# AC servo motor with holding brake, 1.5 kW

**Who needs it**
- We sell servo amplifiers to builders of packing and handling machines. They want a quick-responding motor that also holds a vertical axis when power goes. It will be made for us under contract, so every unit must be checkable before shipment.

**Performance**
- 1.5 kW: 4.8 N m at 3000 rpm, 11.9 N m peak, 4500 rpm maximum
- Rotor inertia with brake: 2.5 kg cm² at most
- Cogging: within 1 % of rated torque
- Without power, hold at least 6 N m; shaft movement while held within 0.5°
- Brake releases on 24 V DC, also 10 % low
- Absolute position feedback

**Loads and life**
- 686 N radial at the shaft tip, with 196 N thrust either way
- Bearings: 20,000 h at these loads and 3000 rpm

**Must fit**
- Flange 100 mm square; pilot 95 h7, 3 mm high; four 9 mm holes on a 115 mm circle for M8 bolts with washers, fitted from behind
- Plain shaft 24 h6, 45 mm out, 40 mm usable
- Our 200 V class amplifier: 8.8 A rated, 23 A peak
- Power receptacle: shell size 22, 1 3/8-18 thread; encoder receptacle: ten-pin bayonet

**Size and mass**
- At most 230 mm behind the mounting face
- Within the flange's square, except connectors: up to 105 mm above the shaft axis, without plugs
- 7.5 kg at most

**Environment and service**
- 0 to 40 °C, IP65 with plugs fitted, winding within insulation class F
- Brake and encoder reachable without taking the rotor out

**Volume and cost**
- 6,000 a year
- Works cost about €250; tooling budget €300,000

## Design

## What the loads ask for

At 3000 rpm, 4.8 N m × 314 rad/s gives 1.5 kW. The amplifier's 8.8 A then calls for 0.55 N m/A. At that constant the line voltage is 0.55/√3 × 471 = 150 V at 4500 rpm, which leaves a 200 V amplifier room to drive current.

The hardest shaft case is 686 N at the tip with thrust. The hardest packaging case is fitting motor, brake and encoder in 230 mm while keeping inertia under 2.5 kg cm².

## A long, thin rotor

Torque grows with diameter squared times length, inertia with diameter to the fourth. I choose a rotor 40 mm across with a 70 mm stack. At 4.8 N m the gap shear is 4.8/(2π × 0.02² × 0.07) = 27 kPa, reasonable for neodymium magnets.

The steel core and magnets each contribute about 0.65 kg cm²; with bearings, shaft ends, brake disc and hub the sum is about 2.25. A rotor of half the length needs 57 mm for the same torque. That doubles the core and magnet share and brings the total to about 3.5, so it loses.

Twelve N42SH arcs form six poles in two rows, bonded to the shaft and banded with glass tape. Nine teeth and six poles cog every 20°, so the rows are turned 10° against each other. A moulded cage sets that angle.

## Coils that keep the motor short

Each tooth carries its own coil, whose end stands 9.5 mm beyond the stack. An overlapping winding crosses a 31 mm pole pitch and climbs about half of that on top of this height, so it would stand some 25 mm out at each end and push 208 mm to about 240 mm, over the limit.

Each coil has 112 turns of 0.71 mm wire. Three run in parallel per phase, so rated current density is 8.8/3/0.396 = 7.4 A/mm². That is high for a closed motor, and makes heat flow to the housing important.

The core is 140 laminations of 0.5 mm, bonded. I shrink the 6063 frame onto it: the rim is 90.1 to 90.195 mm and the bore 90 JS6, giving 0.09 to 0.21 mm of interference. Heating by 150 K opens the bore by 0.32 mm. At 100 °C the interference falls by 0.08 mm and just stays positive; a dowel in the rim backs it up.

## Bearings and the thrust path

The bearing centres lie 110 mm apart, and the tip is 59 mm before the front one. The front reaction is 686 × 169/110 = 1,050 N. Forward thrust adds to 127 N of preload, making 323 N. The equivalent load is 0.56 × 1,050 + 1.95 × 323 = 1.2 kN. A 6206, with 19.5 kN capacity, lasts about 22,700 h. A 6205, with 14 kN, would last only about half the 20,000 h.

The front bearing locates the rotor. A steel plate, drawn up by three M5 screws from the pilot side, clamps its outer ring; a retaining ring and a shaft shoulder hold the inner ring. The 6203 at the rear slides against a wave washer, so heat can lengthen the parts unequally. Its 40 mm outside passes the 41.4 mm stator bore, so it goes on the finished rotor.

## A brake behind the rear bearing

Putting the rear bearing behind the brake would mean disturbing the rotor to reach the brake. I put it in a 12 mm bracket between stator and brake, so everything behind unbolts separately.

Six 75 N springs press an armature on a lined disc and a fixed plate. Two faces at 29 mm mean radius hold 450 × 2 × 0.029 × 0.4 = 10.4 N m, or 7.3 N m if friction falls to 0.28. One face would hold only 3.7 N m then, below the 6 N m required.

Three spacers of 8.95 mm set the 0.15 mm gap. Spacer, armature and disc are each held to ±0.02 mm, so a new gap is 0.09 to 0.21 mm. Play of 0.06 mm in the hub's spline at 15 mm radius and 0.1 mm in the armature's notches at 37 mm lets the held shaft rock by 0.23° + 0.15° = 0.38°.

## An encoder that ignores the shaft's growth

A code disc on the motor shaft would save two bearings. But it would lie about 170 mm behind the locating bearing; with 60 K of heating, aluminium outgrows steel there by 0.12 mm, out of a 0.4 mm reading gap. The encoder therefore has its own spindle on two preloaded 688 bearings, and can be calibrated before it meets the motor.

An Oldham coupling of glass-filled PPS joins the shafts, with 0.35 mm of end play on each side. Steel leaves take up its backlash. A peg and an offset tongue permit one angle only, and a dowel clocks the housing, so the stored pole angle survives removal.

## Housings chosen by tooling cost

The frame has one section over 101.5 mm, so I extrude it. A die-cast tube at 1° draft would taper by 1.8 mm a side and need a large die as well as deeper boring. All three registers are bored in one chucking.

The front and rear brackets are gravity-cast A356: they hold bearings and have heavy sections, and their moulds cost less than pressure dies. The brake cover, encoder base, encoder cover and connector box are die-cast A380, with machining at the seats, seals and screws.

The frame's corners are relieved at 10 mm radius, which just passes a 16 mm M8 washer. The shaft is ground C45, the laminations and brake plates are stamped, and the insulators are moulded. Bearings, seals, magnets, receptacles, code disc and detector are bought.

## Leads and sealing

The power receptacle stands on a box above the frame. Its top is 94.5 mm above the axis; the box leaves 11.7 mm between its seat and the solder cups for leads and screw heads. Four M3 screws go down through the receptacle's opening, inside the seal, so their holes need no sealing. The box's seat stays bare to earth it.

Phase and brake leads pass a rubber bush in the frame. The phase leads end on a ring-shaped connection board; the brake leads go on through it to a blind-mating socket in the rear bracket. A short harness loops behind the encoder board, so the encoder cover comes off far enough to unplug it.

O-rings seal the housing joints, gaskets the receptacles, and a lip seal the shaft. Bonded washers seal the three screws through the pilot.

## Building from both ends

The wound stator enters the hot frame from the rear, up to a 0.5 mm shoulder. The rotor, already carrying both bearings and the front bracket, enters from the front on a guide tube. The rear bracket, brake, cover, coupling and encoder follow from behind, then the connector box. Service takes off the rear units in reverse, with the rotor in place. Earth bond, insulation, back EMF and brake torque are checked on every motor. Brake release and encoder signals are reached from outside too, so every unit is checkable.

## Check against the brief

- **Torque and speed:** to be tested. Estimates when hot are 5.0 N m at 8.8 A and 12.0 N m at 23 A; the peak has almost no margin, and a shortfall would need a longer stack. The 4500 rpm limit also needs a run.
- **Inertia:** met, about 2.25 of 2.5 kg cm².
- **Cogging:** to be tested; estimated at 0.03 N m against 0.048 allowed.
- **Holding torque:** met by calculation, 7.3 N m at 0.28 friction and 6.6 N m with springs 10 % weak, against 6 N m. **Held movement:** to be tested; spline and notches give 0.38°, and play at the hub's key must stay within the remaining 0.12°, or 0.016 mm, so all three fits first need tolerances.
- **Brake release at 21.6 V:** to be tested. With a hot coil and springs 10 % strong, I estimate release up to a 0.25 mm gap. The widest new gap leaves only 0.04 mm for wear, so spacers must be matched to each armature and disc.
- **Absolute feedback:** provided; accuracy to be tested.
- **Shaft loads:** met; 686 N × 40 mm puts 20 MPa on the 24 mm step, and a notch could triple that, against C45's 250 MPa or so in fatigue. **Bearing life:** fatigue life is met by calculation, 22,700 h at the front bearing, but preload must stay under 155 N and grease life when warm be worked out.
- **Flange, shaft and receptacles:** met: 100 mm square, pilot 94.98 × 3 mm, four 9 mm holes on 115 mm; shaft 23.99 mm, 45 mm out, 40 mm usable; shell 22 and ten-pin bayonet.
- **Amplifier match:** to be tested with the torque.
- **Size:** met, 208 of 230 mm behind the face, 94.5 of 105 mm above the axis, otherwise within 100 mm square.
- **Mass:** met, 6.8 of 7.5 kg.
- **IP65, ambient range and class F:** to be tested; the current density makes winding temperature the main risk, and heat flow to the flange must be calculated before release.
- **Service access:** met; the rear bracket stays on.
- **Cost and tooling:** not costed; quotes for 6,000 a year must be set against €250 and €300,000. The extruded frame, gravity moulds for the brackets, stamped plates and standard bearings serve them.

design.py (build123d, millimetres) builds the pieces and their assembly, and ends with product, the parts list, where each made piece names the folder of its shop programs. Its other words: bodies: what moves as one, the first standing still; joins: how the copies of a body hold; joints: a tree, each at 0 in the pose drawn; after: joints that move first; flexible: thin and springy; stops: copies that meet at the end of a range; springs: their two ends; cables: drawn only; order: each copy with the way it comes from, and how far; show: about six seconds of the product at work; stands: false if it is held, hung or bolted down; mounted: what a wall, door or bench holds; in_place: wound, tied or threaded where it sits; carries: the load of its use; yearly: how many are made in a year; spec: the ratings, loads, sizes and flows of such a product; drives: what moves each axis; tools: tool points with their payload; tolerances: datums, sizes and fits that matter, by piece. Part 1 of 3:

FILE: design.py
"""AC servo motor, 1.5 kW, 3000 rpm, 100 mm flange, with holding brake and absolute encoder.

Coaxial pieces are drawn with z toward the shaft's tip and y up. A station is a place along the
axis, measured from the mounting face.
"""
from math import acos, atan2, cos, degrees, pi, radians, sin, sqrt, tan

from build123d import *


# Shared by the housings
SIZE = 100
ARM = 32  # half width of the flats between the corner reliefs
CROWN_R, RELIEF_R, EDGE_R = 133, 10, 0.8
TIE = (28.5, 44)  # bracket screws, at the top and the bottom
DOWEL_AT, DOWEL_D, DOWEL_L = (16.5, -46), 3, 8  # clocks each housing joint
BASE_DOWEL_AT, LONG_DOWEL_L = (-22, -38.5), 10  # brings the encoder back to where it was phased
SPIGOT_D, SPIGOT_L, SPIGOT_PLAY = 89, 4, 0.03
CORD, GROOVE_AT, GROOVE_W, GROOVE_DEPTH = 1.5, 0.7, 2, 1.2  # O-rings on the spigots
CHAMFER, STOCK, POURED_STOCK = 0.5, 0.5, 1  # stock on pressure and on gravity die castings
DRAFT, CORE_DRAFT = 1, 2.5
PITCH = {2.5: 0.45, 3: 0.5, 4: 0.7, 5: 0.8}
CLEAR = {2.5: 2.9, 3: 3.4, 4: 4.5, 5: 5.5}

# Front bracket
FLANGE_T, NECK_L, CORNER_D, CORNER_R, FLANGE_EDGE_R, NECK_FILLET = 10, 7.5, 135, 4, 1, 2
PILOT_D, PILOT_H, PILOT_CHAMFER = 95, 3, 1
MOUNT_PCD, MOUNT_D = 115, 9
SPOT_FACE_D, SPOT_FACE = 16.5, 0.2  # flat seats for ISO 7089 M8 washers
TIE_SINK_D, TIE_SINK = 8.5, 5
RETAINER_PCD, RETAINER_SINK_D, RETAINER_SINK, SEAL_WASHER = 71, 14, 6.5, (5.7, 10, 1)
SEAL_D, SEAL_W, WEB_HOLE_D = 45, 7, 42
FRONT_BEARING, FRONT_BEARING_AT = (30, 62, 16), -5.7  # 6206; it stands 0.2 out of its seat, so that the retainer clamps it
RETAINER_D, RETAINER_BORE, RETAINER_T = 84, 54, 5
RIB = 3

# Frame
FRAME_L = 101.5
FRAME_TAP = 11  # blind, so that no water follows the screws
SIDE_GROOVES, SIDE_GROOVE_W, SIDE_GROOVE_DEPTH = (19.5, 24, 28.5), 2.2, 1.6
TOP_GROOVES, TOP_GROOVE_W, TOP_GROOVE_DEPTH = (23.5, 28), 1.8, 1
FRAME_RAW_BORE, REAR_SPIGOT_D = 88, 92
FRAME_FIT = "JS6"  # the stator's seat and both registers, bored in one pass
SEAT_DEPTH, SEAT_PLAY, SEAT_R = 0.4, 0.3, 2  # the box's seat is milled and stays bare: it locates, seals and earths the box
BOX_RING_IN, BOX_RING_R, BOX_RING_DEPTH = 2, 4.5, 1.15  # the O-ring in that seat is squeezed by 23 %
LEAD_SLOT, LEAD_SLOT_R, LEAD_SLOT_AT = (22, 9), 4, -108.7  # under the box
BUSH_T, BUSH_SEAT, BUSH_SQUEEZE, BUSH_HOLES_AT = 2, 46.5, 0.3, -2.2  # rubber in that window
PHASE_LEAD_D, BRAKE_LEAD_D, PHASE_LEAD_Y = 2.2, 1.2, (7.5, 0, -7.5)
EARTH_AT, LUG_ANGLE = (19.5, 10), 45  # the earth screw, from the power receptacle's axis

# Rear bracket and brake cover
BRACKET_T = 12
REAR_BEARING, REAR_BOSS_D, REAR_BOSS_H, REAR_HOLE_D = (17, 40, 12), 48, 1, 24  # 6203; it passes the stator's bore on the rotor
REAR_WAVE, WAVE_ROOM = (32, 39.4, 0.4, 4), 1.5  # bore, outside, strip and waves; 141 N/mm from a free 2.4 preloads with 127 N
CREEP_RING_AT = -5  # an O-ring in the seat keeps the sliding outer ring from creeping round
BRAKE_PILOT_D, BRAKE_PILOT_H = 30, 1.2
BRAKE_SOCKET, SOCKET_RIM, SOCKET_R, SOCKET_L, SOCKET_RIM_T = (10, 7), (12.5, 9.5), 2, 7, 1
COVER_L, COVER_HIGH, COVER_WIDE, COVER_END = 39, 49, 49.7, 4
COVER_SCREW, COVER_NOTCH = (43, 27), 6
TIE_NOTCH, NOTCH_R = 5.5, 4.5
CORNER_CORE, CORNER_CORE_W = ((22.5, 44.2), (26.5, 43.2)), 6  # ends of the pockets in the thick corners

# Encoder housing
OCTAGON, OCTAGON_CUT, BASE_T = 83, 13.5, 7
ENCODER_SPIGOT_D = 74
BASE_SCREW, CAP_SCREW, BASE_TAP = (-35.3, 28.6), (-26.5, 36.5), 8.5
CAP_FLANGE_T, CAP_L, CAP_D, CAP_EDGE_R, CAP_ROOT_R, CAP_WALL, CAP_NOTCH_W = 5.5, 31, 78, 3, 1.2, 2.5, 9.5
PAD_W, PAD_TOP, PAD_BLEND, PAD_HOLE_D = 24, 40.5, 3, 13
SIGNAL_AT, SIGNAL_TOP, SIGNAL_FLANGE, SIGNAL_FLANGE_T, SIGNAL_HOLES, SIGNAL_BARREL = -196, 50.5, 23, 2.2, 17, 16

# Connector box and power receptacle, MIL-DTL-5015 shell 22 with a 1 3/8-18 thread
POWER_AT, POWER_TOP, POWER_FLANGE, POWER_FLANGE_T, POWER_HOLES = -95.5, 94.5, 41, 2.2, 31.75
POWER_THREAD, POWER_PITCH, POWER_CRESTS, POWER_BARREL_L = 34.9, 1.41, 11, 19
POWER_TAIL_D, POWER_TAIL, PIN_CIRCLE_R, CONTACT_D, CUP_END = 31.4, 8, 9.5, 2.4, 12  # insert and contacts
BOX_REAR, BOX_FRONT, BOX_LEAN, BOX_W, BOX_CORNER_R, BOX_EDGE_R = -21.5, 29.5, 3.5, 42.4, 1.8, 0.6
BOX_PAD, BOX_PAD_R, BOX_PAD_H = 40, 3.5, 1.2
BOX_WALL, BOX_FRONT_WALL, BOX_ROOF, BOX_HOLE_D = 3.5, 5, 3, 33.6
BOX_BOSS_D, BOX_BOSS_L, BOX_TAP = 7, 12, 7.5  # the receptacle's screw holes stay blind
BOX_SCREW, EAR_W, EAR_AT, EAR_T = (4, 11.6), 16, 8, 3.5  # the box is screwed down inside its seal, through the receptacle's hole
GASKET_GAP, GASKET_T = 0.5, 0.6  # the receptacles' own flat gaskets, squeezed by a sixth

# Stator: 9 teeth, a coil on each
STATOR_D, STATOR_BORE, STACK_AT = 90, 41.4, -38.7  # the end turns keep 2.5 from earthed metal
SHRINK = 0.1  # the frame is shrunk on at 170 C, and loses 0.08 of this at 100 C
BLANK_OVER = 0.095  # the rim's band: the blanking die is cut to its lower limit, and wears larger
STATOR_KEY_AT, STATOR_KEY_PLAY = 15.4, 0.1  # a dowel in a notch behind a tooth clocks the stack and backs up the fit
SHEET, SHEETS, TEETH = 0.5, 140, 9
TOOTH_W, TOOTH_TIP, SLOT_BOTTOM, SLOT_MOUTH, MOUTH_END, SLOT_R = 8, 22.8, 37.5, 2.5, 21.9, 1
LINER_T, INSULATOR_T = 0.5, 3  # the liners lap the insulators, which gives 3 of creepage to the stack
INSULATOR_D, INSULATOR_EDGE, LIP_H, POST_H = 83, 1, 4.3, 7.3
COIL_BUILD, COIL_GAP, COIL_END_AT = 6.5, 1, (32, 3.2)  # two gaps pass the winding needle
BOARD_T, RING_BOARD_D, RING_BOARD_BORE = 1.6, 84, 57
PHASE_PADS, BRAKE_LEAD_Y, BRAKE_LEAD_HIGH = ((9, 37.6), (0, 38.6), (-9, 37.6)), 4, 38.6

# Rotor
SHAFT_D, SHAFT_OUT, SHAFT_USABLE = 24, 45, 40
COLLAR_D, CORE_D, SHOULDER_D, TAIL_D, SHAFT_END = 36, 32, 22, 15, -167
POLES, MAGNET_D, MAGNET_ARC, MAGNET_L, ROTOR_D, BALANCE_W, GLUE = 6, 39.4, 54, 35, 40, 4, 0.04
SKEW = 10  # between the two rows of magnets, half a cogging period: it leaves 0.03 N m of cogging
CAGE_D, CAGE_T, FINGER_W, FINGER_L = 39, 1.2, 1.5, 6
FRONT_CLIP, HUB_CLIP = (28.6, 1.5, 1.6), (14.3, 1, 1.1)  # DIN 471 groove diameter, ring, groove width
KEY, KEY_L, KEY_SUNK = 5, 10, 3  # DIN 6885 A 5 x 5

# Brake: 6 springs of 75 N on two faces at 29 mm radius hold 10.5 N m at the lining's friction of 0.4, and 7.3 N m at 0.28
BRAKE_D, BRAKE_BORE, BRAKE_L, BRAKE_PCD = 83, 24, 16, 74
COIL_ROOM, COIL_ROOM_DEPTH = (43, 65.5), 12.5
BRAKE_PLUG, BRAKE_PLUG_AT, BRAKE_PLUG_OUT, BRAKE_PIN_Y = (7, 4), (0, 29), 5, 1.5  # it mates as the brake goes on
AIR_GAP, ARMATURE_T, ARMATURE_BORE = 0.15, 3.8, 35.5  # it covers the inner pole
GAP_BAND = 0.02  # plus or minus, on each of the three lengths that set the air gap
PLATE_D, PLATE_T, PLATE_BORE, SPACER_D = 82, 2.9, 40, 7
DISC_D, LINING_BORE, DISC_T, DISC_BORE, HUB_L = 66, 50, 5, 28.4, 11
SPLINE_MODULE, SPLINE_TEETH, PRESSURE_ANGLE = 1.5, 20, 20
SPLINE_PLAY, NOTCH_PLAY = 0.06, 0.1  # the braked shaft rocks by 0.23 and 0.15 degrees in these
SPRING_D, SPRING_WIRE, SPRING_COILS, SPRING_FREE, SPRING_POCKET, SPRING_DEPTH = 6, 1.1, 7, 17.3, 6.5, 13
MOUNT_ANGLES, SPACER_ANGLES, SPRING_ANGLES = (30, 150, 270), (90, 210, 330), range(0, 360, 60)

# Oldham coupling: a leaf holds each tongue on one flank of its slot with 12 N, so it has no backlash up to 80 N mm
SLOT_W, SLOT_DEPTH, COUPLING_D, COUPLING_T, COUPLING_PLAY = 4, 3, 16, 2, 0.35
TONGUE_L, TONGUE_PLAY = 14.4, 0.15
PEG_D, PEG_L, PEG_AT, PEG_HOLE_D, TONGUE_OFF = 2, 2, -4.8, 3, 1  # a peg and an offset tongue let the shafts meet at one angle only
LEAF_L, LEAF_W, LEAF_T, LEAF_R, LEAF_ROOM, LEAF_SET = 12, 2.8, 0.3, 2, 1, 0.35  # it is bent by LEAF_SET further than it sits

# Encoder works
SMALL_BEARING, SMALL_BEARING_IN, SMALL_BEARING_GAP, ENCODER_HUB_D = (8, 16, 5), 4, 4, 21  # two 688
SMALL_WAVE, SMALL_WAVE_ROOM = (12.6, 15.6, 0.2, 3), 0.8  # 37 N/mm from a free 1.2 preloads them with 15 N
CODE_DISC, CODE_PLAY, CODE_SEAT = (24, 42, 1), 0.3, 3  # the play is room to centre the tracks
BELL_BORE, BELL_RIM_D, BELL_NECK, BELL_PILOT, BELL_FLOOR = 22, 28, 1.5, 2.5, 1.2  # the disc's hub reaches over the rear bearing
TRACK_R, ARRAY, READ_GAP, DETECTOR_BASE, DETECTOR_PEG_D, DETECTOR_PEG_X = 18, (5, 4), 0.4, (14, 7, 1), 2, 5.5
LENS_D, LENS_CLEAR, LENS_RIM, LENS_T, LENS_AT = 8, 7, 0.7, 3.2, 5.3  # the emitter lies in its focus
DUST_BORE, DUST_WALL, DUST_H, DUST_PCD, ENCODER_BOARD_D = 48, 1.5, 14, 55, 62
BOARD_ANGLES = (30, 150, 225, 315)  # uneven, so that ring and board go on one way only
HEADER_AT, HARNESS_AT, HARNESS_R = 21, -203, 26  # the harness's socket on the board, and its loop
TAIL_SOCKET_AT, TAIL_NOTCH = -29, (5, 1)  # for the detector's flat tail

# Stations and sizes that follow
AXIS_HEIGHT = SIZE / 2
FRAME_FRONT = -FLANGE_T - NECK_L
FRAME_REAR = FRAME_FRONT - FRAME_L
COVER_FRONT = FRAME_REAR - BRACKET_T
COVER_REAR = COVER_FRONT - COVER_L
CAP_FRONT = COVER_REAR - BASE_T
BOSS_AT = FRAME_FRONT - SPIGOT_L
RETAINER_AT = FRONT_BEARING_AT - FRONT_BEARING[2]
STACK_L = SHEET * SHEETS
STACK_END = STACK_AT - STACK_L
CAGE_AT = STACK_AT - STACK_L / 2
MAGNETS_AT, MAGNETS_END = (CAGE_AT + side * (CAGE_T / 2 + MAGNET_L) for side in (1, -1))
RING_BOARD_AT = STACK_END - INSULATOR_T - POST_H
REAR_BEARING_AT = FRAME_REAR + REAR_BOSS_H
REAR_BEARING_END = REAR_BEARING_AT - REAR_BEARING[2]
BRAKE_AT = COVER_FRONT - SPIGOT_L
POLE_FACE = BRAKE_AT - BRAKE_L
SPACER_L = AIR_GAP + ARMATURE_T + DISC_T
RUB_R = (DISC_D + LINING_BORE) / 4
PLATE_AT = POLE_FACE - SPACER_L
HUB_AT = POLE_FACE - 0.7
KEY_AT = HUB_AT - HUB_L / 2
ENCODER_SHAFT_AT = SHAFT_END - COUPLING_T - 2 * COUPLING_PLAY
SMALL_BEARING_AT = COVER_REAR - SMALL_BEARING_IN
SPINDLE_L = 2 * SMALL_BEARING[2] + SMALL_BEARING_GAP
CODE_HUB_AT = SMALL_BEARING_AT - SPINDLE_L
DECK_AT = CAP_FRONT - SPIGOT_L
ENCODER_BOARD_AT = DECK_AT - DUST_H
BOX_SEAT = SIZE / 2 - SEAT_DEPTH
BOX_L, BOX_MIDDLE = BOX_FRONT - BOX_REAR, (BOX_FRONT + BOX_REAR) / 2
POWER_SEAT = POWER_TOP - POWER_BARREL_L - POWER_FLANGE_T
BOX_H = POWER_SEAT - GASKET_GAP - BOX_SEAT
SIGNAL_SEAT = PAD_TOP + GASKET_GAP
TOOTH_ANGLES = [90 + 360 / TEETH * (k + 0.5) for k in range(TEETH)]


def polar(r, angle):
    return r * cos(radians(angle)), r * sin(radians(angle))


def circle_of(diameter, angles):
    return [polar(diameter / 2, a) for a in angles]


def mirrored(x, y):
    return [(x, y), (-x, y), (-x, -y), (x, -y)]


def pinwheel(x, y):
    return [(x, y), (-y, x), (-x, -y), (y, -x)]


TIES, COVER_SCREWS = mirrored(*TIE), mirrored(*COVER_SCREW)
MOUNT_HOLES = circle_of(MOUNT_PCD, (45, 135, 225, 315))
RETAINER_SCREWS = circle_of(RETAINER_PCD, SPACER_ANGLES)
BRAKE_MOUNTS, SPACERS, SPRINGS = (circle_of(BRAKE_PCD, a) for a in (MOUNT_ANGLES, SPACER_ANGLES, SPRING_ANGLES))
BRAKE_PINS, BOX_SCREWS = [(s * BRAKE_PIN_Y, 0) for s in (1, -1)], mirrored(*BOX_SCREW)
BASE_SCREWS, CAP_SCREWS = pinwheel(*BASE_SCREW), pinwheel(*CAP_SCREW)
BOARD_SCREWS, DETECTOR_PEGS = circle_of(DUST_PCD, BOARD_ANGLES), [(s * DETECTOR_PEG_X, -TRACK_R) for s in (-1, 1)]
POWER_SCREWS, SIGNAL_SCREWS = mirrored(POWER_HOLES / 2, POWER_HOLES / 2), mirrored(SIGNAL_HOLES / 2, SIGNAL_HOLES / 2)
# Seen from the plug, with each key toward the flange: insert 22-23 is lettered clockwise from its key, and the CM10 is numbered row by row from its key
POWER_PINS = dict(zip("ABCDEFG", circle_of(2 * PIN_CIRCLE_R, [-360 / 7 * (k + 0.5) for k in range(7)])), H=(0, 0))
SIGNAL_PINS = dict(enumerate([(x, y) for x, ys in ((2.2, (-2.2, 0, 2.2)), (0, (-3.3, -1.1, 1.1, 3.3)), (-2.2, (-2.2, 0, 2.2))) for y in ys], 1))
COIL_ENDS = [[tuple(Vector(COIL_END_AT[0], s * COIL_END_AT[1]).rotate(Axis.Z, a))[:2] for s in (-1, 1)] for a in TOOTH_ANGLES]
ON_BASE = (Align.CENTER, Align.CENTER, Align.MIN)
HANGING = (Align.CENTER, Align.CENTER, Align.MAX)


def level(z):
    return Plane.XY.offset(z)


def section(points):
    """Half a section of a round piece, from (radius, z) corners."""
    return Plane.XZ * Face(Wire.make_polygon(points))


def ring(bore, outside, z0, z1, edge=0):
    """Half a section of a plain ring from z0 up to z1, its edges broken."""
    a, b = bore / 2, outside / 2
    if not edge:
        return section([(a, z0), (b, z0), (b, z1), (a, z1)])
    return section([(a + edge, z0), (b - edge, z0), (b, z0 + edge), (b, z1 - edge), (b - edge, z1), (a + edge, z1), (a, z1 - edge), (a, z0 + edge)])


def spigot(diameter, root, way):
    """A spigot with its O-ring groove and lead-in, from the root to the tip."""
    r = (diameter - SPIGOT_PLAY) / 2
    steps = [(0, 0), (0, GROOVE_AT), (GROOVE_DEPTH, GROOVE_AT), (GROOVE_DEPTH, GROOVE_AT + GROOVE_W), (0, GROOVE_AT + GROOVE_W), (0, SPIGOT_L - CHAMFER), (CHAMFER, SPIGOT_L)]
    return [(r - inward, root + way * along) for inward, along in steps]


def mouth(diameter, z, way):
    """The chamfered mouth of a bore that runs from z along way."""
    return [(diameter / 2 + CHAMFER, z), (diameter / 2, z + way * CHAMFER)]


def tapped(size, depth):
    """A blind tapped hole at the current places; the core hole runs three pitches deeper."""
    Hole(size / 2, depth)
    Hole((size - PITCH[size]) / 2, depth + 3 * PITCH[size])


def facing_back(points, z):
    """Places on a face that looks to the rear."""
    return [Location((x, y, z), (180, 0, 0)) for x, y in points]


def on_face(points, z):
    return [(x, y, z) for x, y in points]


def outline(high=SIZE / 2, wide=SIZE / 2, arm=ARM):
    """The motor's cross: flat top and bottom, crowned sides, and reliefs for the mounting bolts."""
    with BuildSketch() as cross:
        Rectangle(2 * wide + 2, 2 * arm)
        for side in (-1, 1):
            with Locations((side * (wide - CROWN_R), 0)):
                Circle(CROWN_R, mode=Mode.INTERSECT)
        Rectangle(2 * arm, 2 * high)
        corners = cross.vertices()
        inner = [v for v in corners if abs(abs(v.X) - arm) + abs(abs(v.Y) - arm) < 0.01]
        fillet([v for v in corners if v not in inner and abs(v.Y) > 1], EDGE_R + 0.4)
        fillet([v for v in cross.vertices() if abs(abs(v.X) - arm) + abs(abs(v.Y) - arm) < 0.01], RELIEF_R)
    return cross.face()


def octagon():
    with BuildSketch() as plate:
        Rectangle(OCTAGON, OCTAGON)
        chamfer(plate.vertices(), OCTAGON_CUT)
        fillet(plate.vertices(), 2)
    return plate.face()


def drafted(sketch, z0, z1, draft=DRAFT, end_r=0):
    """Prisms that are as drawn at z0 and narrow toward z1, where their edges may be rounded."""
    way = Vector(0, 0, z1 - z0)
    prisms = [Solid.extrude(face, way) for face in (level(z0) * sketch).faces()]
    prisms = [p.draft([f for f in p.faces() if abs(f.normal_at().Z) < 0.5], Plane((0, 0, z0), z_dir=way), draft) for p in prisms]
    return [p.fillet(end_r, p.edges().filter_by_position(Axis.Z, z1 - 0.01, z1 + 0.01)) if end_r else p for p in prisms]


def discs(diameter, points):
    return Sketch([Pos(p) * Face(Wire.make_circle(diameter / 2)) for p in points])


def pockets(inner, outer, ribs, bosses, boss_d):
    """The cored pockets between a hub and its rim, less the ribs and the screw bosses."""
    with BuildSketch() as cored:
        Circle(outer / 2)
        Circle(inner / 2, mode=Mode.SUBTRACT)
        for angle in ribs:
            with Locations(Rot(Z=angle)):
                Rectangle(outer, RIB, align=(Align.MIN, Align.CENTER), mode=Mode.SUBTRACT)
        if bosses:
            with Locations(*bosses):
                Circle(boss_d / 2, mode=Mode.SUBTRACT)
        fillet(cored.vertices(), 1.8)
    return cored.sketch


# ---------------------------------------------------------------- housings

FRONT_FACE_CUT = [(WEB_HOLE_D / 2, FRONT_BEARING_AT), (WEB_HOLE_D / 2, PILOT_H - SEAL_W), (SEAL_D / 2, PILOT_H - SEAL_W), *mouth(SEAL_D, PILOT_H, -1)[::-1],
                  (PILOT_D / 2 - 0.01 - PILOT_CHAMFER, PILOT_H), (PILOT_D / 2 - 0.01, PILOT_H - PILOT_CHAMFER), (PILOT_D / 2 - 0.01, 0), (SIZE, 0)]
FRONT_BACK_CUT = [(SIZE, FRAME_FRONT), *spigot(SPIGOT_D, FRAME_FRONT, -1), *mouth(FRONT_BEARING[1], BOSS_AT, 1), (FRONT_BEARING[1] / 2, FRONT_BEARING_AT)]


def cast_front_bracket(stock=POURED_STOCK):
    back, front = FRAME_FRONT - stock, PILOT_H + stock
    with BuildSketch() as flange:
        Rectangle(SIZE, SIZE)
        Circle(CORNER_D / 2, mode=Mode.INTERSECT)
        fillet(flange.vertices(), CORNER_R)
    with BuildPart() as casting:
        with Locations((0, 0, stock)):
            Box(2 * SIZE, 2 * SIZE, FLANGE_T + stock, align=HANGING)
        add(drafted(outline(SIZE / 2 - 0.25, SIZE / 2 - 0.25), -FLANGE_T, back, 1.5))
        fillet([e for e in casting.edges().filter_by_position(Axis.Z, -FLANGE_T - 0.01, -FLANGE_T + 0.01) if e.center().length < SIZE * 0.8], NECK_FILLET)
        add(drafted(flange.sketch, stock, back), mode=Mode.INTERSECT)
        rim = casting.edges().filter_by_position(Axis.Z, -FLANGE_T - 0.01, -FLANGE_T + 0.01)
        fillet([e for e in rim if max(abs(e.center().X), abs(e.center().Y)) > SIZE / 2 - 0.3 or e.center().length > CORNER_D / 2 - 1.5], FLANGE_EDGE_R)
        add(drafted(discs(SPOT_FACE_D - 0.5, MOUNT_HOLES), -FLANGE_T, -FLANGE_T - stock, 3))
        add(drafted(discs(PILOT_D + 2.5 * stock, [(0, 0)]), stock, front, 3))
        add(drafted(discs(SPIGOT_D + 2.5 * stock, [(0, 0)]), back, BOSS_AT - stock, 3))
        add(drafted(discs(FRONT_BEARING[1] - 2 * stock, [(0, 0)]), BOSS_AT - stock, FRONT_BEARING_AT - stock, 2), mode=Mode.SUBTRACT)
        add(drafted(discs(SEAL_D - 2 * stock, [(0, 0)]), front, front - SEAL_W, 3), mode=Mode.SUBTRACT)
        add(drafted(discs(WEB_HOLE_D - 2 * stock, [(0, 0)]), front - SEAL_W, FRONT_BEARING_AT - stock, 3), mode=Mode.SUBTRACT)
        add(drafted(pockets(70, 83, MOUNT_ANGLES, RETAINER_SCREWS, 17), BOSS_AT - stock, -4, CORE_DRAFT, 1.5), mode=Mode.SUBTRACT)
    return casting.part


def make_front_bracket():
    with BuildPart() as bracket:
        add(cast_front_bracket())
        revolve(section(FRONT_FACE_CUT + FRONT_BACK_CUT), Axis.Z, mode=Mode.INTERSECT)
        with Locations(*MOUNT_HOLES):
            Hole(MOUNT_D / 2, FLANGE_T + 1)
        with Locations(*on_face(MOUNT_HOLES, SPOT_FACE - FLANGE_T)):
            Cylinder(SPOT_FACE_D / 2, NECK_L + 1, align=HANGING, mode=Mode.SUBTRACT)
        with Locations(*TIES):
            CounterBoreHole(CLEAR[4] / 2, TIE_SINK_D / 2, TIE_SINK)
        with Locations(*on_face(RETAINER_SCREWS, PILOT_H)):
            CounterBoreHole(CLEAR[5] / 2, RETAINER_SINK_D / 2, RETAINER_SINK)
        with Locations(*facing_back([DOWEL_AT], FRAME_FRONT)):
            Cylinder(DOWEL_D / 2 + 0.05, DOWEL_L / 2 + 1, align=HANGING, mode=Mode.SUBTRACT)
    return bracket.part


def frame_section():
    with BuildSketch() as profile:
        add(outline())
        Circle(FRAME_RAW_BORE / 2, mode=Mode.SUBTRACT)
        for y in SIDE_GROOVES:
            with Locations(*mirrored(SIZE / 2 - CROWN_R + sqrt(CROWN_R**2 - y**2), y)):
                RectangleRounded(2 * SIDE_GROOVE_DEPTH, SIDE_GROOVE_W, 0.5, mode=Mode.SUBTRACT)
        for x in TOP_GROOVES:
            with Locations(*mirrored(x, SIZE / 2)):
                RectangleRounded(TOP_GROOVE_W, 2 * TOP_GROOVE_DEPTH, 0.5, mode=Mode.SUBTRACT)
    return profile.face()


FRAME_BORE = [*mouth(REAR_SPIGOT_D, -FRAME_L, 1), (REAR_SPIGOT_D / 2, SPIGOT_L + 0.5 - FRAME_L), *mouth(STATOR_D, SPIGOT_L + 0.5 - FRAME_L, 1),
              (STATOR_D / 2, STACK_AT - FRAME_FRONT), (SPIGOT_D / 2, STACK_AT - FRAME_FRONT), *mouth(SPIGOT_D, 0, -1)[::-1]]
BOX_SEAT_SIZE = (BOX_W + 2 * SEAT_PLAY, BOX_L + 2 * SEAT_PLAY)
BOX_RING = (BOX_W - 2 * BOX_RING_IN, BOX_L - 2 * BOX_RING_IN)


def on_top(points, height):
    """Places (x, z) on a face that looks up."""
    return [Location((x, height, z), (-90, 0, 0)) for x, z in points]


def under_box(points):
    """Places (x, z) of the frame, from places about the power receptacle's axis."""
    return [(y, POWER_AT + x - FRAME_FRONT) for x, y in points]


def make_frame():
    seat = Plane.XZ.offset(-BOX_SEAT)
    with BuildPart() as frame:
        extrude(outline(), FRAME_L, dir=(0, 0, -1))
        chamfer(frame.edges().group_by(Axis.Z)[0] + frame.edges().group_by(Axis.Z)[-1], CHAMFER)
        extrude(frame_section(), FRAME_L, dir=(0, 0, -1), mode=Mode.INTERSECT)
        revolve(section([(0, -FRAME_L), *FRAME_BORE, (0, 0)]), Axis.Z, mode=Mode.SUBTRACT)
        with Locations(*on_face(TIES, 0), *facing_back(TIES, -FRAME_L)):
            tapped(4, FRAME_TAP)
        with Locations(*on_face([DOWEL_AT], 0), *facing_back([DOWEL_AT], -FRAME_L)):
            Hole(DOWEL_D / 2, DOWEL_L / 2 + 1)
        with BuildSketch(seat):
            with Locations(*under_box([(BOX_MIDDLE, 0)])):
                RectangleRounded(*BOX_SEAT_SIZE, SEAT_R)
        extrude(amount=-SEAT_DEPTH, mode=Mode.SUBTRACT)
        with BuildSketch(seat):
            with Locations(*under_box([(BOX_MIDDLE, 0)])):
                for side, mode in ((1, Mode.ADD), (-1, Mode.SUBTRACT)):
                    RectangleRounded(*[size + side * GROOVE_W for size in BOX_RING], BOX_RING_R + side * GROOVE_W / 2, mode=mode)
        extrude(amount=BOX_RING_DEPTH, mode=Mode.SUBTRACT)
        with BuildSketch(seat):
            with Locations((0, LEAD_SLOT_AT - FRAME_FRONT)):
                RectangleRounded(*LEAD_SLOT, LEAD_SLOT_R)
        extrude(amount=10, mode=Mode.SUBTRACT)
        for places, diameter in ((BOX_SCREWS, 3), ([EARTH_AT], 4), ([(0, STATOR_KEY_AT)], DOWEL_D)):
            with Locations(*on_top(under_box(places), BOX_SEAT)):
                Hole(diameter / 2, 10)
    return frame.part


REAR_FACE = -BRACKET_T - SPIGOT_L
REAR_SEAT = REAR_BOSS_H - REAR_BEARING[2] - WAVE_ROOM
REAR_FRONT_CUT = [(REAR_HOLE_D / 2, REAR_SEAT), (REAR_BEARING[1] / 2 + 0.01, REAR_SEAT), *mouth(REAR_BEARING[1] + 0.02, REAR_BOSS_H, -1)[::-1],
                  (REAR_BOSS_D / 2 + 3, REAR_BOSS_H), (REAR_BOSS_D / 2 + 3, SPIGOT_L), *spigot(REAR_SPIGOT_D, 0, 1)[::-1], (SIZE, 0)]
REAR_BACK_CUT = [(SIZE, -BRACKET_T), *spigot(SPIGOT_D, -BRACKET_T, -1), (BRAKE_PILOT_D / 2 - 0.02, REAR_FACE), (BRAKE_PILOT_D / 2 - 0.02, REAR_FACE - BRAKE_PILOT_H + 0.3),
                 (BRAKE_PILOT_D / 2 - 0.32, REAR_FACE - BRAKE_PILOT_H), (REAR_HOLE_D / 2, REAR_FACE - BRAKE_PILOT_H)]
REAR_RIBS, REAR_FLOOR = -5.5, 1 - BRACKET_T
CREEP_GROOVE = (REAR_BEARING[1] + 2 * GROOVE_DEPTH, CREEP_RING_AT - GROOVE_W / 2, CREEP_RING_AT + GROOVE_W / 2)
SOCKET_SEAT = ((BRAKE_SOCKET, SOCKET_L), (SOCKET_RIM, SOCKET_RIM_T))


def cast_rear_bracket(stock=POURED_STOCK):
    back, end = -BRACKET_T - stock, REAR_FACE - BRAKE_PILOT_H - stock
    with BuildPart() as casting:
        add(drafted(outline(), stock, back, 1.5))
        add(drafted(discs(REAR_SPIGOT_D + 2.5 * stock, [(0, 0)]), stock, SPIGOT_L + stock, 3))
        add(drafted(discs(SPIGOT_D + 2.5 * stock, [(0, 0)]), back, REAR_FACE - stock, 3))
        add(drafted(discs(BRAKE_PILOT_D + 2.5 * stock, [(0, 0)]), REAR_FACE - stock, end, 3))
        revolve(section([(0, SPIGOT_L + stock), (RING_BOARD_D / 2 + 1, SPIGOT_L + stock), (RING_BOARD_D / 2 + 0.6, REAR_RIBS), (REAR_BOSS_D / 2 + 0.3, REAR_RIBS),
                         (REAR_BOSS_D / 2, REAR_BOSS_H + stock), (REAR_BEARING[1] / 2 - stock, REAR_BOSS_H + stock), (REAR_BEARING[1] / 2 - stock - 0.5, REAR_SEAT + stock),
                         (REAR_HOLE_D / 2 - stock, REAR_SEAT + stock), (REAR_HOLE_D / 2 - stock - 0.3, end), (0, end)]), Axis.Z, mode=Mode.SUBTRACT)
        add(drafted(pockets(REAR_BOSS_D + 1.2, RING_BOARD_D + 0.6, SPRING_ANGLES, circle_of(BRAKE_PCD + 3, MOUNT_ANGLES), 11), REAR_RIBS, REAR_FLOOR, 3, 1.5), mode=Mode.SUBTRACT)
    return casting.part


def make_rear_bracket():
    with BuildPart() as bracket:
        add(cast_rear_bracket())
        revolve(section(REAR_FRONT_CUT + REAR_BACK_CUT), Axis.Z, mode=Mode.INTERSECT)
        revolve(ring(REAR_HOLE_D, *CREEP_GROOVE), Axis.Z, mode=Mode.SUBTRACT)
        for size, depth in SOCKET_SEAT:
            with BuildSketch(level(REAR_FACE)):
                with Locations(BRAKE_PLUG_AT):
                    RectangleRounded(*size, SOCKET_R)
            extrude(amount=depth, mode=Mode.SUBTRACT)
        with Locations(*TIES):
            Hole(CLEAR[4] / 2)
        with Locations(*COVER_SCREWS, *BRAKE_MOUNTS):
            Hole(4 / 2)
        with Locations(DOWEL_AT):
            Hole(DOWEL_D / 2 + 0.05)
    return bracket.part


COVER_FRONT_CUT = [(ENCODER_SPIGOT_D / 2, COVER_END + 1 - COVER_L), (SPIGOT_D / 2 - 3, COVER_END + 1 - COVER_L), (SPIGOT_D / 2 - 3, -SPIGOT_L - 0.5), (SPIGOT_D / 2, -SPIGOT_L - 0.5), *mouth(SPIGOT_D, 0, -1)[::-1], (SIZE, 0)]
COVER_BACK_CUT = [(SIZE, -COVER_L), *mouth(ENCODER_SPIGOT_D, -COVER_L, 1)]
SCREW_PAD_D, SCREW_PAD_END = 7.6, 12.5 - COVER_L  # wall round the base screws
DOWEL_PAD_D, DOWEL_PAD_END = 5.4, 8.5 - COVER_L
COVER_PINS_MEET = (STOCK + COVER_NOTCH - COVER_L) / 2


def notches(points, radius):
    """Corner notches that leave room round screw heads."""
    with BuildSketch() as cuts:
        with Locations(*[(x + 10 * x / abs(x), y + 10 * y / abs(y)) for x, y in points]):
            RectangleRounded(20 + 2 * radius, 20 + 2 * radius, radius)
    return cuts.sketch


def corner_cores(width=CORNER_CORE_W):
    with BuildSketch() as cores:
        for ends in zip(*[mirrored(*end) for end in CORNER_CORE]):
            SlotArc(Edge.make_line(*ends), width)
    return cores.sketch


def cast_brake_cover():
    back = -COVER_L - STOCK
    with BuildPart() as casting:
        add(drafted(outline(COVER_HIGH, COVER_WIDE), STOCK, back))
        add(drafted(discs(SPIGOT_D - 2 * STOCK, [(0, 0)]), STOCK, COVER_END - COVER_L, 1.7, 0.8), mode=Mode.SUBTRACT)
        add(drafted(discs(SCREW_PAD_D, BASE_SCREWS), COVER_END - 0.5 - COVER_L, SCREW_PAD_END, 1.7))
        add(drafted(discs(DOWEL_PAD_D, [BASE_DOWEL_AT]), COVER_END - 0.5 - COVER_L, DOWEL_PAD_END, 1.7))
        add(drafted(discs(3, BASE_SCREWS), back, BASE_TAP - COVER_L, CORE_DRAFT), mode=Mode.SUBTRACT)
        for z in (STOCK, COVER_NOTCH - COVER_L):
            add(drafted(discs(CLEAR[4] - 0.2, COVER_SCREWS), z, COVER_PINS_MEET, 2), mode=Mode.SUBTRACT)
        add(drafted(corner_cores(), STOCK, COVER_END + 3 - COVER_L, 1.5, 1), mode=Mode.SUBTRACT)
        add(drafted(discs(ENCODER_SPIGOT_D - 2 * STOCK, [(0, 0)]), COVER_END - COVER_L, back, 3), mode=Mode.SUBTRACT)
        add(drafted(notches(COVER_SCREWS, NOTCH_R - 0.2), back, COVER_NOTCH - COVER_L, CORE_DRAFT), mode=Mode.SUBTRACT)
    return casting.part


def make_brake_cover():
    with BuildPart() as cover:
        add(cast_brake_cover())
        revolve(section(COVER_FRONT_CUT + COVER_BACK_CUT), Axis.Z, mode=Mode.INTERSECT)
        extrude(notches(TIES, NOTCH_R), TIE_NOTCH, dir=(0, 0, -1), mode=Mode.SUBTRACT)
        with Locations(*COVER_SCREWS):
            Hole(CLEAR[4] / 2)
        with Locations(*facing_back(BASE_SCREWS, -COVER_L)):
            tapped(4, BASE_TAP)
        with Locations(*facing_back([BASE_DOWEL_AT], -COVER_L)):
            Hole(DOWEL_D / 2, LONG_DOWEL_L / 2)
        with Locations(DOWEL_AT):
            Hole(DOWEL_D / 2 + 0.05, DOWEL_L / 2 + 1)
    return cover.part


DECK, DECK_T, BASE_RIBS = -BASE_T - SPIGOT_L, 2.5, -4.5
HUB_SEAT = -SMALL_BEARING_IN - SPINDLE_L
HUB_HOLE_D = SMALL_BEARING[1] - 2.5
BASE_FRONT_CUT = [(HUB_HOLE_D / 2, HUB_SEAT), ((SMALL_BEARING[1] + 0.02) / 2, HUB_SEAT), *mouth(SMALL_BEARING[1] + 0.02, -SMALL_BEARING_IN, -1)[::-1],
                  (ENCODER_HUB_D / 2 + 3, -SMALL_BEARING_IN), (ENCODER_HUB_D / 2 + 3, SPIGOT_L), *spigot(ENCODER_SPIGOT_D, 0, 1)[::-1], (SIZE, 0)]
BASE_BACK_CUT = [(SIZE, -BASE_T), *spigot(ENCODER_SPIGOT_D, -BASE_T, -1), (ENCODER_HUB_D / 2, DECK), (ENCODER_HUB_D / 2, HUB_SEAT - 1 + CHAMFER),
                 (ENCODER_HUB_D / 2 - CHAMFER, HUB_SEAT - 1), (HUB_HOLE_D / 2, HUB_SEAT - 1)]


def cast_encoder_base():
    back, end, hollow = -BASE_T - STOCK, HUB_SEAT - 1 - STOCK, ENCODER_SPIGOT_D - 8
    with BuildPart() as casting:
        add(drafted(octagon(), STOCK, back, 1.5))
        add(drafted(discs(ENCODER_SPIGOT_D + 3 * STOCK, [(0, 0)]), STOCK, SPIGOT_L + STOCK, 3))
        add(drafted(discs(ENCODER_SPIGOT_D + 3 * STOCK, [(0, 0)]), back, DECK - STOCK, 3))
        add(drafted(discs(ENCODER_HUB_D + 3 * STOCK, [(0, 0)]), DECK - STOCK, end, 3))
        revolve(section([(0, SPIGOT_L + STOCK), (hollow / 2 + 0.5, SPIGOT_L + STOCK), (hollow / 2, BASE_RIBS), (ENCODER_HUB_D / 2 + 0.1, BASE_RIBS),
                         (ENCODER_HUB_D / 2, STOCK - SMALL_BEARING_IN), (SMALL_BEARING[1] / 2 - 0.3, STOCK - SMALL_BEARING_IN), (SMALL_BEARING[1] / 2 - 0.8, HUB_SEAT + STOCK),
                         (HUB_HOLE_D / 2 - STOCK, HUB_SEAT + STOCK), (HUB_HOLE_D / 2 - 0.7, end), (0, end)]), Axis.Z, mode=Mode.SUBTRACT)
        add(drafted(pockets(ENCODER_HUB_D + 0.8, hollow - 0.6, BOARD_ANGLES, circle_of(DUST_PCD + 3, BOARD_ANGLES), 10), BASE_RIBS, DECK + DECK_T, 3, 1), mode=Mode.SUBTRACT)
    return casting.part


def make_encoder_base():
    with BuildPart() as base:
        add(cast_encoder_base())
        revolve(section(BASE_FRONT_CUT + BASE_BACK_CUT), Axis.Z, mode=Mode.INTERSECT)
        with Locations(*BASE_SCREWS):
            Hole(CLEAR[4] / 2)
        with Locations(*CAP_SCREWS):
            Hole(4 / 2)
        with Locations(*BOARD_SCREWS):
            Hole(2.5 / 2)
        with Locations(BASE_DOWEL_AT):
            Hole(DOWEL_D / 2 + 0.05)
        with Locations(*DETECTOR_PEGS):
            Hole(DETECTOR_PEG_D / 2)
    return base.part


CAP_CUT = [(ENCODER_SPIGOT_D / 2 - 2, -SPIGOT_L - 0.5), (ENCODER_SPIGOT_D / 2, -SPIGOT_L - 0.5), *mouth(ENCODER_SPIGOT_D, 0, -1)[::-1], (SIZE, 0)]
PAD_AT = SIGNAL_AT - CAP_FRONT
PAD_HOLES = [(y, PAD_AT + x) for x, y in SIGNAL_SCREWS]
PAD_WALL, SIGNAL_TAP = 6.5, 4.1  # the screw holes stay blind


def cast_encoder_cover():
    with BuildSketch() as flange:
        add(octagon())
        for k, place in enumerate(BASE_SCREWS):
            with Locations(Location(place, 135 + 90 * k) * Pos(10, 0)):
                SlotCenterToCenter(20, CAP_NOTCH_W, mode=Mode.SUBTRACT)
    with BuildSketch() as room:
        Circle(ENCODER_SPIGOT_D / 2 - 0.5)
        with Locations((0, PAD_TOP - PAD_WALL)):
            Rectangle(SIZE, SIZE, align=(Align.CENTER, Align.MAX), mode=Mode.INTERSECT)
        fillet(room.vertices().group_by(Axis.Y)[-1], 5)
    with BuildSketch() as cup:
        Circle(CAP_D / 2)
        RectangleRounded(PAD_W, SIZE / 2, CAP_EDGE_R + 1, align=(Align.CENTER, Align.MIN))
        fillet([v for v in cup.vertices() if abs(abs(v.X) - PAD_W / 2) + abs(Vector(v).length - CAP_D / 2) < 0.01], PAD_BLEND)
    with BuildSketch() as pad:
        Rectangle(PAD_W, SIZE / 2, align=(Align.CENTER, Align.MIN))
    with BuildPart() as casting:
        with Locations((0, 0, STOCK)):
            Box(2 * SIZE, 2 * SIZE, CAP_FLANGE_T + STOCK, align=HANGING)
        add(drafted(cup.sketch, -CAP_FLANGE_T, -CAP_L, end_r=CAP_EDGE_R))
        fillet([e for e in casting.edges().filter_by_position(Axis.Z, -CAP_FLANGE_T - 0.01, -CAP_FLANGE_T + 0.01) if e.center().length < SIZE * 0.8], CAP_ROOT_R)
        add(drafted(pad.sketch, -CAP_FLANGE_T, -CAP_L))
        add(drafted(flange.sketch, STOCK, -CAP_L), mode=Mode.INTERSECT)
        add(drafted(discs(ENCODER_SPIGOT_D - STOCK, [(0, 0)]), STOCK, -SPIGOT_L - 1, CORE_DRAFT), mode=Mode.SUBTRACT)
        add(drafted(room.sketch, -SPIGOT_L - 1, CAP_WALL - CAP_L, 2, 1), mode=Mode.SUBTRACT)
    return casting.part


def make_encoder_cover():
    with BuildPart() as cover:
        add(cast_encoder_cover())
        revolve(section([*CAP_CUT, (SIZE, 1), (CAP_CUT[0][0], 1)]), Axis.Z, mode=Mode.SUBTRACT)
        with Locations(*CAP_SCREWS):
            Hole(CLEAR[4] / 2)
        with Locations((0, PAD_TOP, PAD_AT + SIGNAL_FLANGE / 2 + 0.5)):
            Box(SIZE, 5, CAP_L, align=(Align.CENTER, Align.MIN, Align.MAX), mode=Mode.SUBTRACT)
        with Locations(*on_top([(0, PAD_AT)], PAD_TOP)):
            Hole(PAD_HOLE_D / 2, 10)
        with Locations(*on_top(PAD_HOLES, PAD_TOP)):
            tapped(2.5, SIGNAL_TAP)
    return cover.part


def box_room():
    """The inside of the connector box, less the two ribs whose feet are its ears."""
    with BuildSketch() as room:
        with Locations((BOX_REAR + BOX_WALL, 0)):
            RectangleRounded(BOX_L - BOX_WALL - BOX_FRONT_WALL, BOX_W - 2 * BOX_WALL, BOX_WALL, align=(Align.MIN, Align.CENTER))
        with Locations(*[(0, side * (EAR_AT + BOX_W / 2)) for side in (-1, 1)]):
            Rectangle(EAR_W, BOX_W, mode=Mode.SUBTRACT)
        fillet([v for v in room.vertices() if abs(abs(v.X) - EAR_W / 2) < 0.01], 1.5)
    return room.face()


def box_hole():
    """The receptacle's hole runs on down to the ears."""
    return drafted(discs(BOX_HOLE_D, [(0, 0)]), BOX_H + STOCK, EAR_T, 2)


def cast_connector_box():
    top, slope = BOX_H - BOX_PAD_H, tan(radians(DRAFT))
    side = [(-BOX_W / 2, -STOCK), (BOX_W / 2, -STOCK), (BOX_W / 2 - top * slope, top), (top * slope - BOX_W / 2, top)]
    with BuildSketch() as pad:
        RectangleRounded(BOX_PAD, BOX_PAD, BOX_PAD_R)
    with BuildPart() as casting:
        with BuildSketch(Plane.XZ):
            with BuildLine():
                Polyline((BOX_FRONT - BOX_LEAN, top), (BOX_REAR + top * slope, top), (BOX_REAR, -STOCK), (BOX_FRONT, -STOCK))
                TangentArc((BOX_FRONT, -STOCK), (BOX_FRONT - BOX_LEAN, top), tangent=(-slope, 1))
            make_face()
        extrude(amount=BOX_W, both=True)
        extrude(Plane.YZ * Face(Wire.make_polygon(side)), SIZE, both=True, mode=Mode.INTERSECT)
        fillet([e for e in casting.edges() if e.bounding_box().size.Z > 1], BOX_CORNER_R)
        fillet(casting.edges().group_by(Axis.Z)[-1], BOX_EDGE_R)
        add(drafted(pad.sketch, top, BOX_H + STOCK, 3))
        add(drafted(box_room(), -STOCK, top - BOX_ROOF, 1.5, 0.6), mode=Mode.SUBTRACT)
        add(drafted(discs(BOX_BOSS_D, POWER_SCREWS), top - 1, BOX_H - BOX_BOSS_L, 1.5))
        add(box_hole(), mode=Mode.SUBTRACT)
    return casting.part


def make_connector_box():
    with BuildPart() as box:
        add(cast_connector_box())
        Box(SIZE, SIZE, BOX_H, align=ON_BASE, mode=Mode.INTERSECT)
        with Locations(*on_face(BOX_SCREWS, EAR_T)):
            Hole(CLEAR[3] / 2, EAR_T)
        with Locations(*on_face(POWER_SCREWS, BOX_H)):
            tapped(3, BOX_TAP)
    return box.part


BUSH_HOLES = [(PHASE_LEAD_D, (BUSH_HOLES_AT, y)) for y in PHASE_LEAD_Y] + [(BRAKE_LEAD_D, (BUSH_HOLES_AT, side * BRAKE_LEAD_Y)) for side in (1, -1)]


def make_lead_bush():
    """Keeps the leads off the window's edges and grips them."""
    with BuildPart() as bush:
        with BuildSketch():
            RectangleRounded(LEAD_SLOT[1] + BUSH_SQUEEZE, LEAD_SLOT[0] + BUSH_SQUEEZE, LEAD_SLOT_R + BUSH_SQUEEZE / 2)
            for diameter, place in BUSH_HOLES:
                with Locations(place):
                    Circle(diameter / 2, mode=Mode.SUBTRACT)
        extrude(amount=BUSH_T)
    return bush.part

def make_bearing_retainer():
    with BuildPart() as retainer:
        revolve(ring(RETAINER_BORE, RETAINER_D, 0, RETAINER_T), Axis.Z)
        with Locations(*RETAINER_SCREWS):
            Hole(5 / 2)
    return retainer.part


# ---------------------------------------------------------------- stator


def slot_corners():
    """A slot's corners about its own middle line, from one side of its mouth round to the other."""
    half = 180 / TEETH
    flank = [tuple(Vector(u, TOOTH_W / 2).rotate(Axis.Z, -half))[:2] for u in (TOOTH_TIP, SLOT_BOTTOM)]
    side = [(MOUTH_END, -SLOT_MOUTH / 2), *flank]
    return [*side, (SLOT_BOTTOM / cos(radians(half)), 0), *[(x, -y) for x, y in side[::-1]]]


SLOT_ANGLES = [a - 180 / TEETH for a in TOOTH_ANGLES]


def slot():
    with BuildSketch() as opening:
        inside = STATOR_BORE / 2 - 2
        Polygon((inside, -SLOT_MOUTH / 2), *slot_corners(), (inside, SLOT_MOUTH / 2), align=None)
        fillet(opening.vertices(), SLOT_R)
    return opening.face()


def toothed(outside, bore):
    with BuildSketch() as plate:
        Circle(outside / 2)
        Circle(bore / 2, mode=Mode.SUBTRACT)
        with Locations(*[Rot(Z=a) for a in SLOT_ANGLES]):
            add(slot(), mode=Mode.SUBTRACT)
    return plate.face()


def key_notch():
    with BuildSketch() as notch:
        with Locations((STATOR_KEY_AT, BOX_SEAT - LONG_DOWEL_L - 0.4)):
            RectangleRounded(DOWEL_D + STATOR_KEY_PLAY, 5, 0.5, align=(Align.CENTER, Align.MIN))
    return notch.face()


def make_lamination():
    with BuildPart() as lamination:
        extrude(toothed(STATOR_D + SHRINK, STATOR_BORE), SHEET)
        extrude(key_notch(), SHEET, mode=Mode.SUBTRACT)
    return lamination.part


def liner_path():
    """The outer corners of a slot liner; its flaps end short of the slot's mouth."""
    corners = [Vector(p) for p in slot_corners()]
    return [(corners[0] * 3 + corners[1]) / 4, *corners[1:-1], (corners[-1] * 3 + corners[-2]) / 4]


LINER_L = STACK_L + 2 * INSULATOR_T


def make_slot_liner():
    with BuildPart() as liner:
        with BuildSketch():
            with BuildLine():
                FilletPolyline(*liner_path(), radius=SLOT_R)
                offset(amount=LINER_T, side=Side.LEFT)
            make_face()
        extrude(amount=LINER_L, dir=(0, 0, 1))
    return liner.part


def make_end_insulator():
    with BuildSketch() as lips:  # keep the end turns out of the bore
        with Locations(*[Rot(Z=a) * Pos(TOOTH_TIP - 0.7, 0) for a in TOOTH_ANGLES]):
            Rectangle(1.2, TOOTH_W - 0.6)
    with BuildSketch() as posts:  # carry the connection board
        with Locations(*[Rot(Z=a) * Pos(SLOT_BOTTOM + 1.5, 0) for a in TOOTH_ANGLES[1::3]]):
            Rectangle(1.4, 6)
    with BuildPart() as insulator:
        extrude(toothed(INSULATOR_D, STATOR_BORE + 0.6), INSULATOR_T)
        chamfer(insulator.edges().group_by(Axis.Z)[-1].sort_by(SortBy.LENGTH)[-1], INSULATOR_EDGE)  # the leads bend over this edge
        add(drafted(lips.sketch, INSULATOR_T, INSULATOR_T + LIP_H))
        add(drafted(posts.sketch, INSULATOR_T, INSULATOR_T + POST_H))
    return insulator.part


def make_coil():
    """112 turns of 0.71 wire on the tooth along x, the stack's front face at z = 0, with both ends."""
    core_w, half = TOOTH_W + 2 * LINER_T, 180 / TEETH
    full = (core_w / 2 + COIL_BUILD + COIL_GAP) / tan(radians(half))
    with BuildPart() as coil:
        with BuildSketch(Plane.YZ.offset(full)):
            with Locations((0, -STACK_L / 2)):
                RectangleRounded(core_w + 2 * COIL_BUILD, LINER_L + 2 * COIL_BUILD, COIL_BUILD)
        extrude(amount=SLOT_BOTTOM - SLOT_R - full)
        extrude(coil.faces().sort_by(Axis.X)[0], full - TOOTH_TIP - SLOT_R, taper=half)
        with Locations((0, 0, -STACK_L / 2)):
            Box(STATOR_D, core_w, LINER_L, mode=Mode.SUBTRACT)
        with Locations(*[(COIL_END_AT[0], s * COIL_END_AT[1], -STACK_L - INSULATOR_T - 3) for s in (-1, 1)]):
            Cylinder(0.4, POST_H + BOARD_T - 2.5, align=HANGING)
    return coil.part


BRAKE_LEAD_HOLES = [(s * BRAKE_LEAD_Y, BRAKE_LEAD_HIGH) for s in (1, -1)]
COIL_HOLE_D, PHASE_HOLE_D, LEAD_HOLE_D = 1.1, 1.6, 2


def make_connection_board():
    with BuildPart() as board:
        revolve(ring(RING_BOARD_BORE, RING_BOARD_D, 0, BOARD_T), Axis.Z)
        for places, diameter in (([p for ends in COIL_ENDS for p in ends], COIL_HOLE_D), (PHASE_PADS, PHASE_HOLE_D), (BRAKE_LEAD_HOLES, LEAD_HOLE_D)):
            with Locations(*places):
                Hole(diameter / 2)
    return board.part


# ---------------------------------------------------------------- rotor

STEP_AT, STEP_R = SHAFT_OUT - SHAFT_USABLE, 1
COLLAR_END, CORE_END = MAGNETS_AT + BALANCE_W, MAGNETS_END - BALANCE_W - 1
HUB_END = HUB_AT - HUB_L
CENTRE_D = 5  # centre holes in both ends
# Journals: diameter, front and rear station. The output end is 24 h6, the bearing seats k5.
JOURNALS = [(SHAFT_D - 0.01, SHAFT_OUT, STEP_AT), (FRONT_BEARING[0] + 0.01, STEP_AT, RETAINER_AT),
            (REAR_BEARING[0] + 0.01, REAR_BEARING_AT, REAR_BEARING_END), (TAIL_D - 0.02, HUB_AT, SHAFT_END)]
# Grooves: diameter, rear flank and width. Two hold retaining rings, three are grinding reliefs.
SHAFT_GROOVES = [(FRONT_CLIP[0], FRONT_BEARING_AT, FRONT_CLIP[2]), (FRONT_BEARING[0] - 0.6, RETAINER_AT, 1.6),
                 (REAR_BEARING[0] - 0.6, REAR_BEARING_AT - 1.6, 1.6), (TAIL_D - 0.6, HUB_AT - 1.1, 1.1), (HUB_CLIP[0], HUB_END - HUB_CLIP[2], HUB_CLIP[2])]


def shaft_profile(stock=0):
    """Corners from the tip to the rear end, with grinding stock on the journals; a third number rounds a corner."""
    out, front, rear, tail = (d / 2 + stock for d, _, _ in JOURNALS)
    free = REAR_BEARING[0] / 2 - 0.1
    return [(out - 1, SHAFT_OUT), (out, SHAFT_OUT - 1), (out, STEP_AT, STEP_R), (front - 0.7, STEP_AT), (front, STEP_AT - 1.5), (front, RETAINER_AT),
            (COLLAR_D / 2 - CHAMFER, RETAINER_AT), (COLLAR_D / 2, RETAINER_AT - CHAMFER), (COLLAR_D / 2, COLLAR_END), (CORE_D / 2 - GLUE / 2, COLLAR_END),
            (CORE_D / 2 - GLUE / 2, CORE_END + CHAMFER), (CORE_D / 2 - CHAMFER, CORE_END), (SHOULDER_D / 2, CORE_END), (SHOULDER_D / 2, REAR_BEARING_AT),
            (rear, REAR_BEARING_AT), (rear, REAR_BEARING_END), (free, REAR_BEARING_END - 1), (free, HUB_AT), (tail, HUB_AT), (tail, SHAFT_END + CHAMFER), (tail - CHAMFER, SHAFT_END)]


def coupling_slot():
    """The section of a slot with its lead-in, in an end face at y = 0."""
    side = [(SLOT_W / 2 + CHAMFER, 0), (SLOT_W / 2, CHAMFER), (SLOT_W / 2, SLOT_DEPTH)]
    return Face(Wire.make_polygon([*side, *[(-x, y) for x, y in side[::-1]]]))


def make_shaft():
    with BuildPart() as shaft:
        revolve(section([(0, SHAFT_OUT), *[p[:2] for p in shaft_profile()], (0, SHAFT_END)]), Axis.Z)
        fillet(shaft.edges().filter_by(GeomType.CIRCLE).filter_by_position(Axis.Z, STEP_AT, STEP_AT).sort_by(SortBy.RADIUS)[0], STEP_R)
        for diameter, z, width in SHAFT_GROOVES:
            revolve(ring(diameter, COLLAR_D, z, z + width), Axis.Z, mode=Mode.SUBTRACT)
        for z, way in ((SHAFT_OUT, -1), (SHAFT_END, 1)):
            revolve(section([(0, z), (CENTRE_D / 2, z), (0, z + way * CENTRE_D / 2 / tan(radians(30)))]), Axis.Z, mode=Mode.SUBTRACT)
        with BuildSketch(Plane.YZ.offset(TAIL_D / 2 - KEY_SUNK)):
            with Locations((0, KEY_AT)):
                SlotOverall(KEY_L, KEY, rotation=90)
        extrude(amount=KEY, mode=Mode.SUBTRACT)
        extrude(Pos(Z=SHAFT_END) * (Plane.YZ * coupling_slot()), TAIL_D, both=True, mode=Mode.SUBTRACT)
        with Locations((PEG_AT, 0, SHAFT_END)):
            Cylinder(PEG_HOLE_D / 2, SLOT_DEPTH + PEG_L + 0.3, align=ON_BASE, mode=Mode.SUBTRACT)
    return shaft.part


# Each row of magnets: its side of the cage, and the angles of its poles' middles
ROWS = [(side, [360 / POLES * (k + 0.5) + side * SKEW / 2 for k in range(POLES)]) for side in (1, -1)]
MAGNET_PLACES = [(CAGE_AT + side * (CAGE_T + MAGNET_L) / 2, angle) for side, angles in ROWS for angle in angles]


def make_magnet():
    with BuildPart() as magnet:
        revolve(Rot(Z=-MAGNET_ARC / 2) * ring(CORE_D, MAGNET_D - GLUE, -MAGNET_L / 2, MAGNET_L / 2), Axis.Z, MAGNET_ARC)
    return magnet.part


def make_magnet_cage():
    """Its fingers stand between the magnets, and set the pole pitch and the skew."""
    with BuildPart() as cage:
        revolve(ring(CORE_D + 0.1, CAGE_D, -CAGE_T / 2, CAGE_T / 2), Axis.Z)
        for side, angles in ROWS:
            with BuildSketch(mode=Mode.PRIVATE) as fingers:
                with PolarLocations((CORE_D + CAGE_D) / 4, POLES, angles[0] + 180 / POLES):
                    Rectangle((CAGE_D - CORE_D) / 2 - 0.3, FINGER_W)
            add(drafted(fingers.sketch, side * CAGE_T / 2, side * (CAGE_T / 2 + FINGER_L)))
    return cage.part


def make_balance_ring():
    with BuildPart() as balance:
        revolve(ring(CORE_D, MAGNET_D - GLUE, 0, BALANCE_W), Axis.Z)
        chamfer(balance.edges().group_by(Axis.Z)[-1], 0.3)
    return balance.part


def make_magnet_sleeve():
    """Glass tape, wound on under tension and cured; it leaves half of each balance ring free to be drilled."""
    with BuildPart() as sleeve:
        revolve(ring(MAGNET_D, ROTOR_D, 0, MAGNETS_AT - MAGNETS_END + BALANCE_W), Axis.Z)
    return sleeve.part


# ---------------------------------------------------------------- brake

PILOT_RECESS = BRAKE_PILOT_H + 0.3
SPACER_TAP = 10
BODY_BORE = [*mouth(BRAKE_PILOT_D, 0, -1), (BRAKE_PILOT_D / 2, -PILOT_RECESS), (BRAKE_BORE / 2, -PILOT_RECESS), *mouth(BRAKE_BORE, -BRAKE_L, 1)[::-1]]
BODY_RIM = [(BRAKE_D / 2 - CHAMFER, 0), (BRAKE_D / 2, -CHAMFER), (BRAKE_D / 2, CHAMFER - BRAKE_L), (BRAKE_D / 2 - CHAMFER, -BRAKE_L)]


def make_brake_body():
    with BuildPart() as body:
        revolve(section(BODY_BORE + BODY_RIM[::-1]), Axis.Z)
        revolve(ring(*COIL_ROOM, -BRAKE_L, COIL_ROOM_DEPTH - BRAKE_L), Axis.Z, mode=Mode.SUBTRACT)
        with Locations(*facing_back(SPRINGS, -BRAKE_L)):
            Hole(SPRING_POCKET / 2, SPRING_DEPTH)
        with Locations(*facing_back(SPACERS, -BRAKE_L)):
            tapped(4, SPACER_TAP)
        with Locations(*BRAKE_MOUNTS):
            Hole(CLEAR[4] / 2)
        with BuildSketch():
            with Locations(BRAKE_PLUG_AT):
                SlotOverall(*BRAKE_PLUG)
        extrude(amount=-BRAKE_L / 2, mode=Mode.SUBTRACT)
    return body.part


def make_brake_coil():
    """900 turns of 0.335 wire, potted."""
    with BuildPart() as coil:
        revolve(ring(COIL_ROOM[0] + 0.2, COIL_ROOM[1] - 0.2, 0.7 - COIL_ROOM_DEPTH, 0, 0.5), Axis.Z)
    return coil.part


PLATE_NOTCHES = [(a, 8.5) for a in MOUNT_ANGLES]
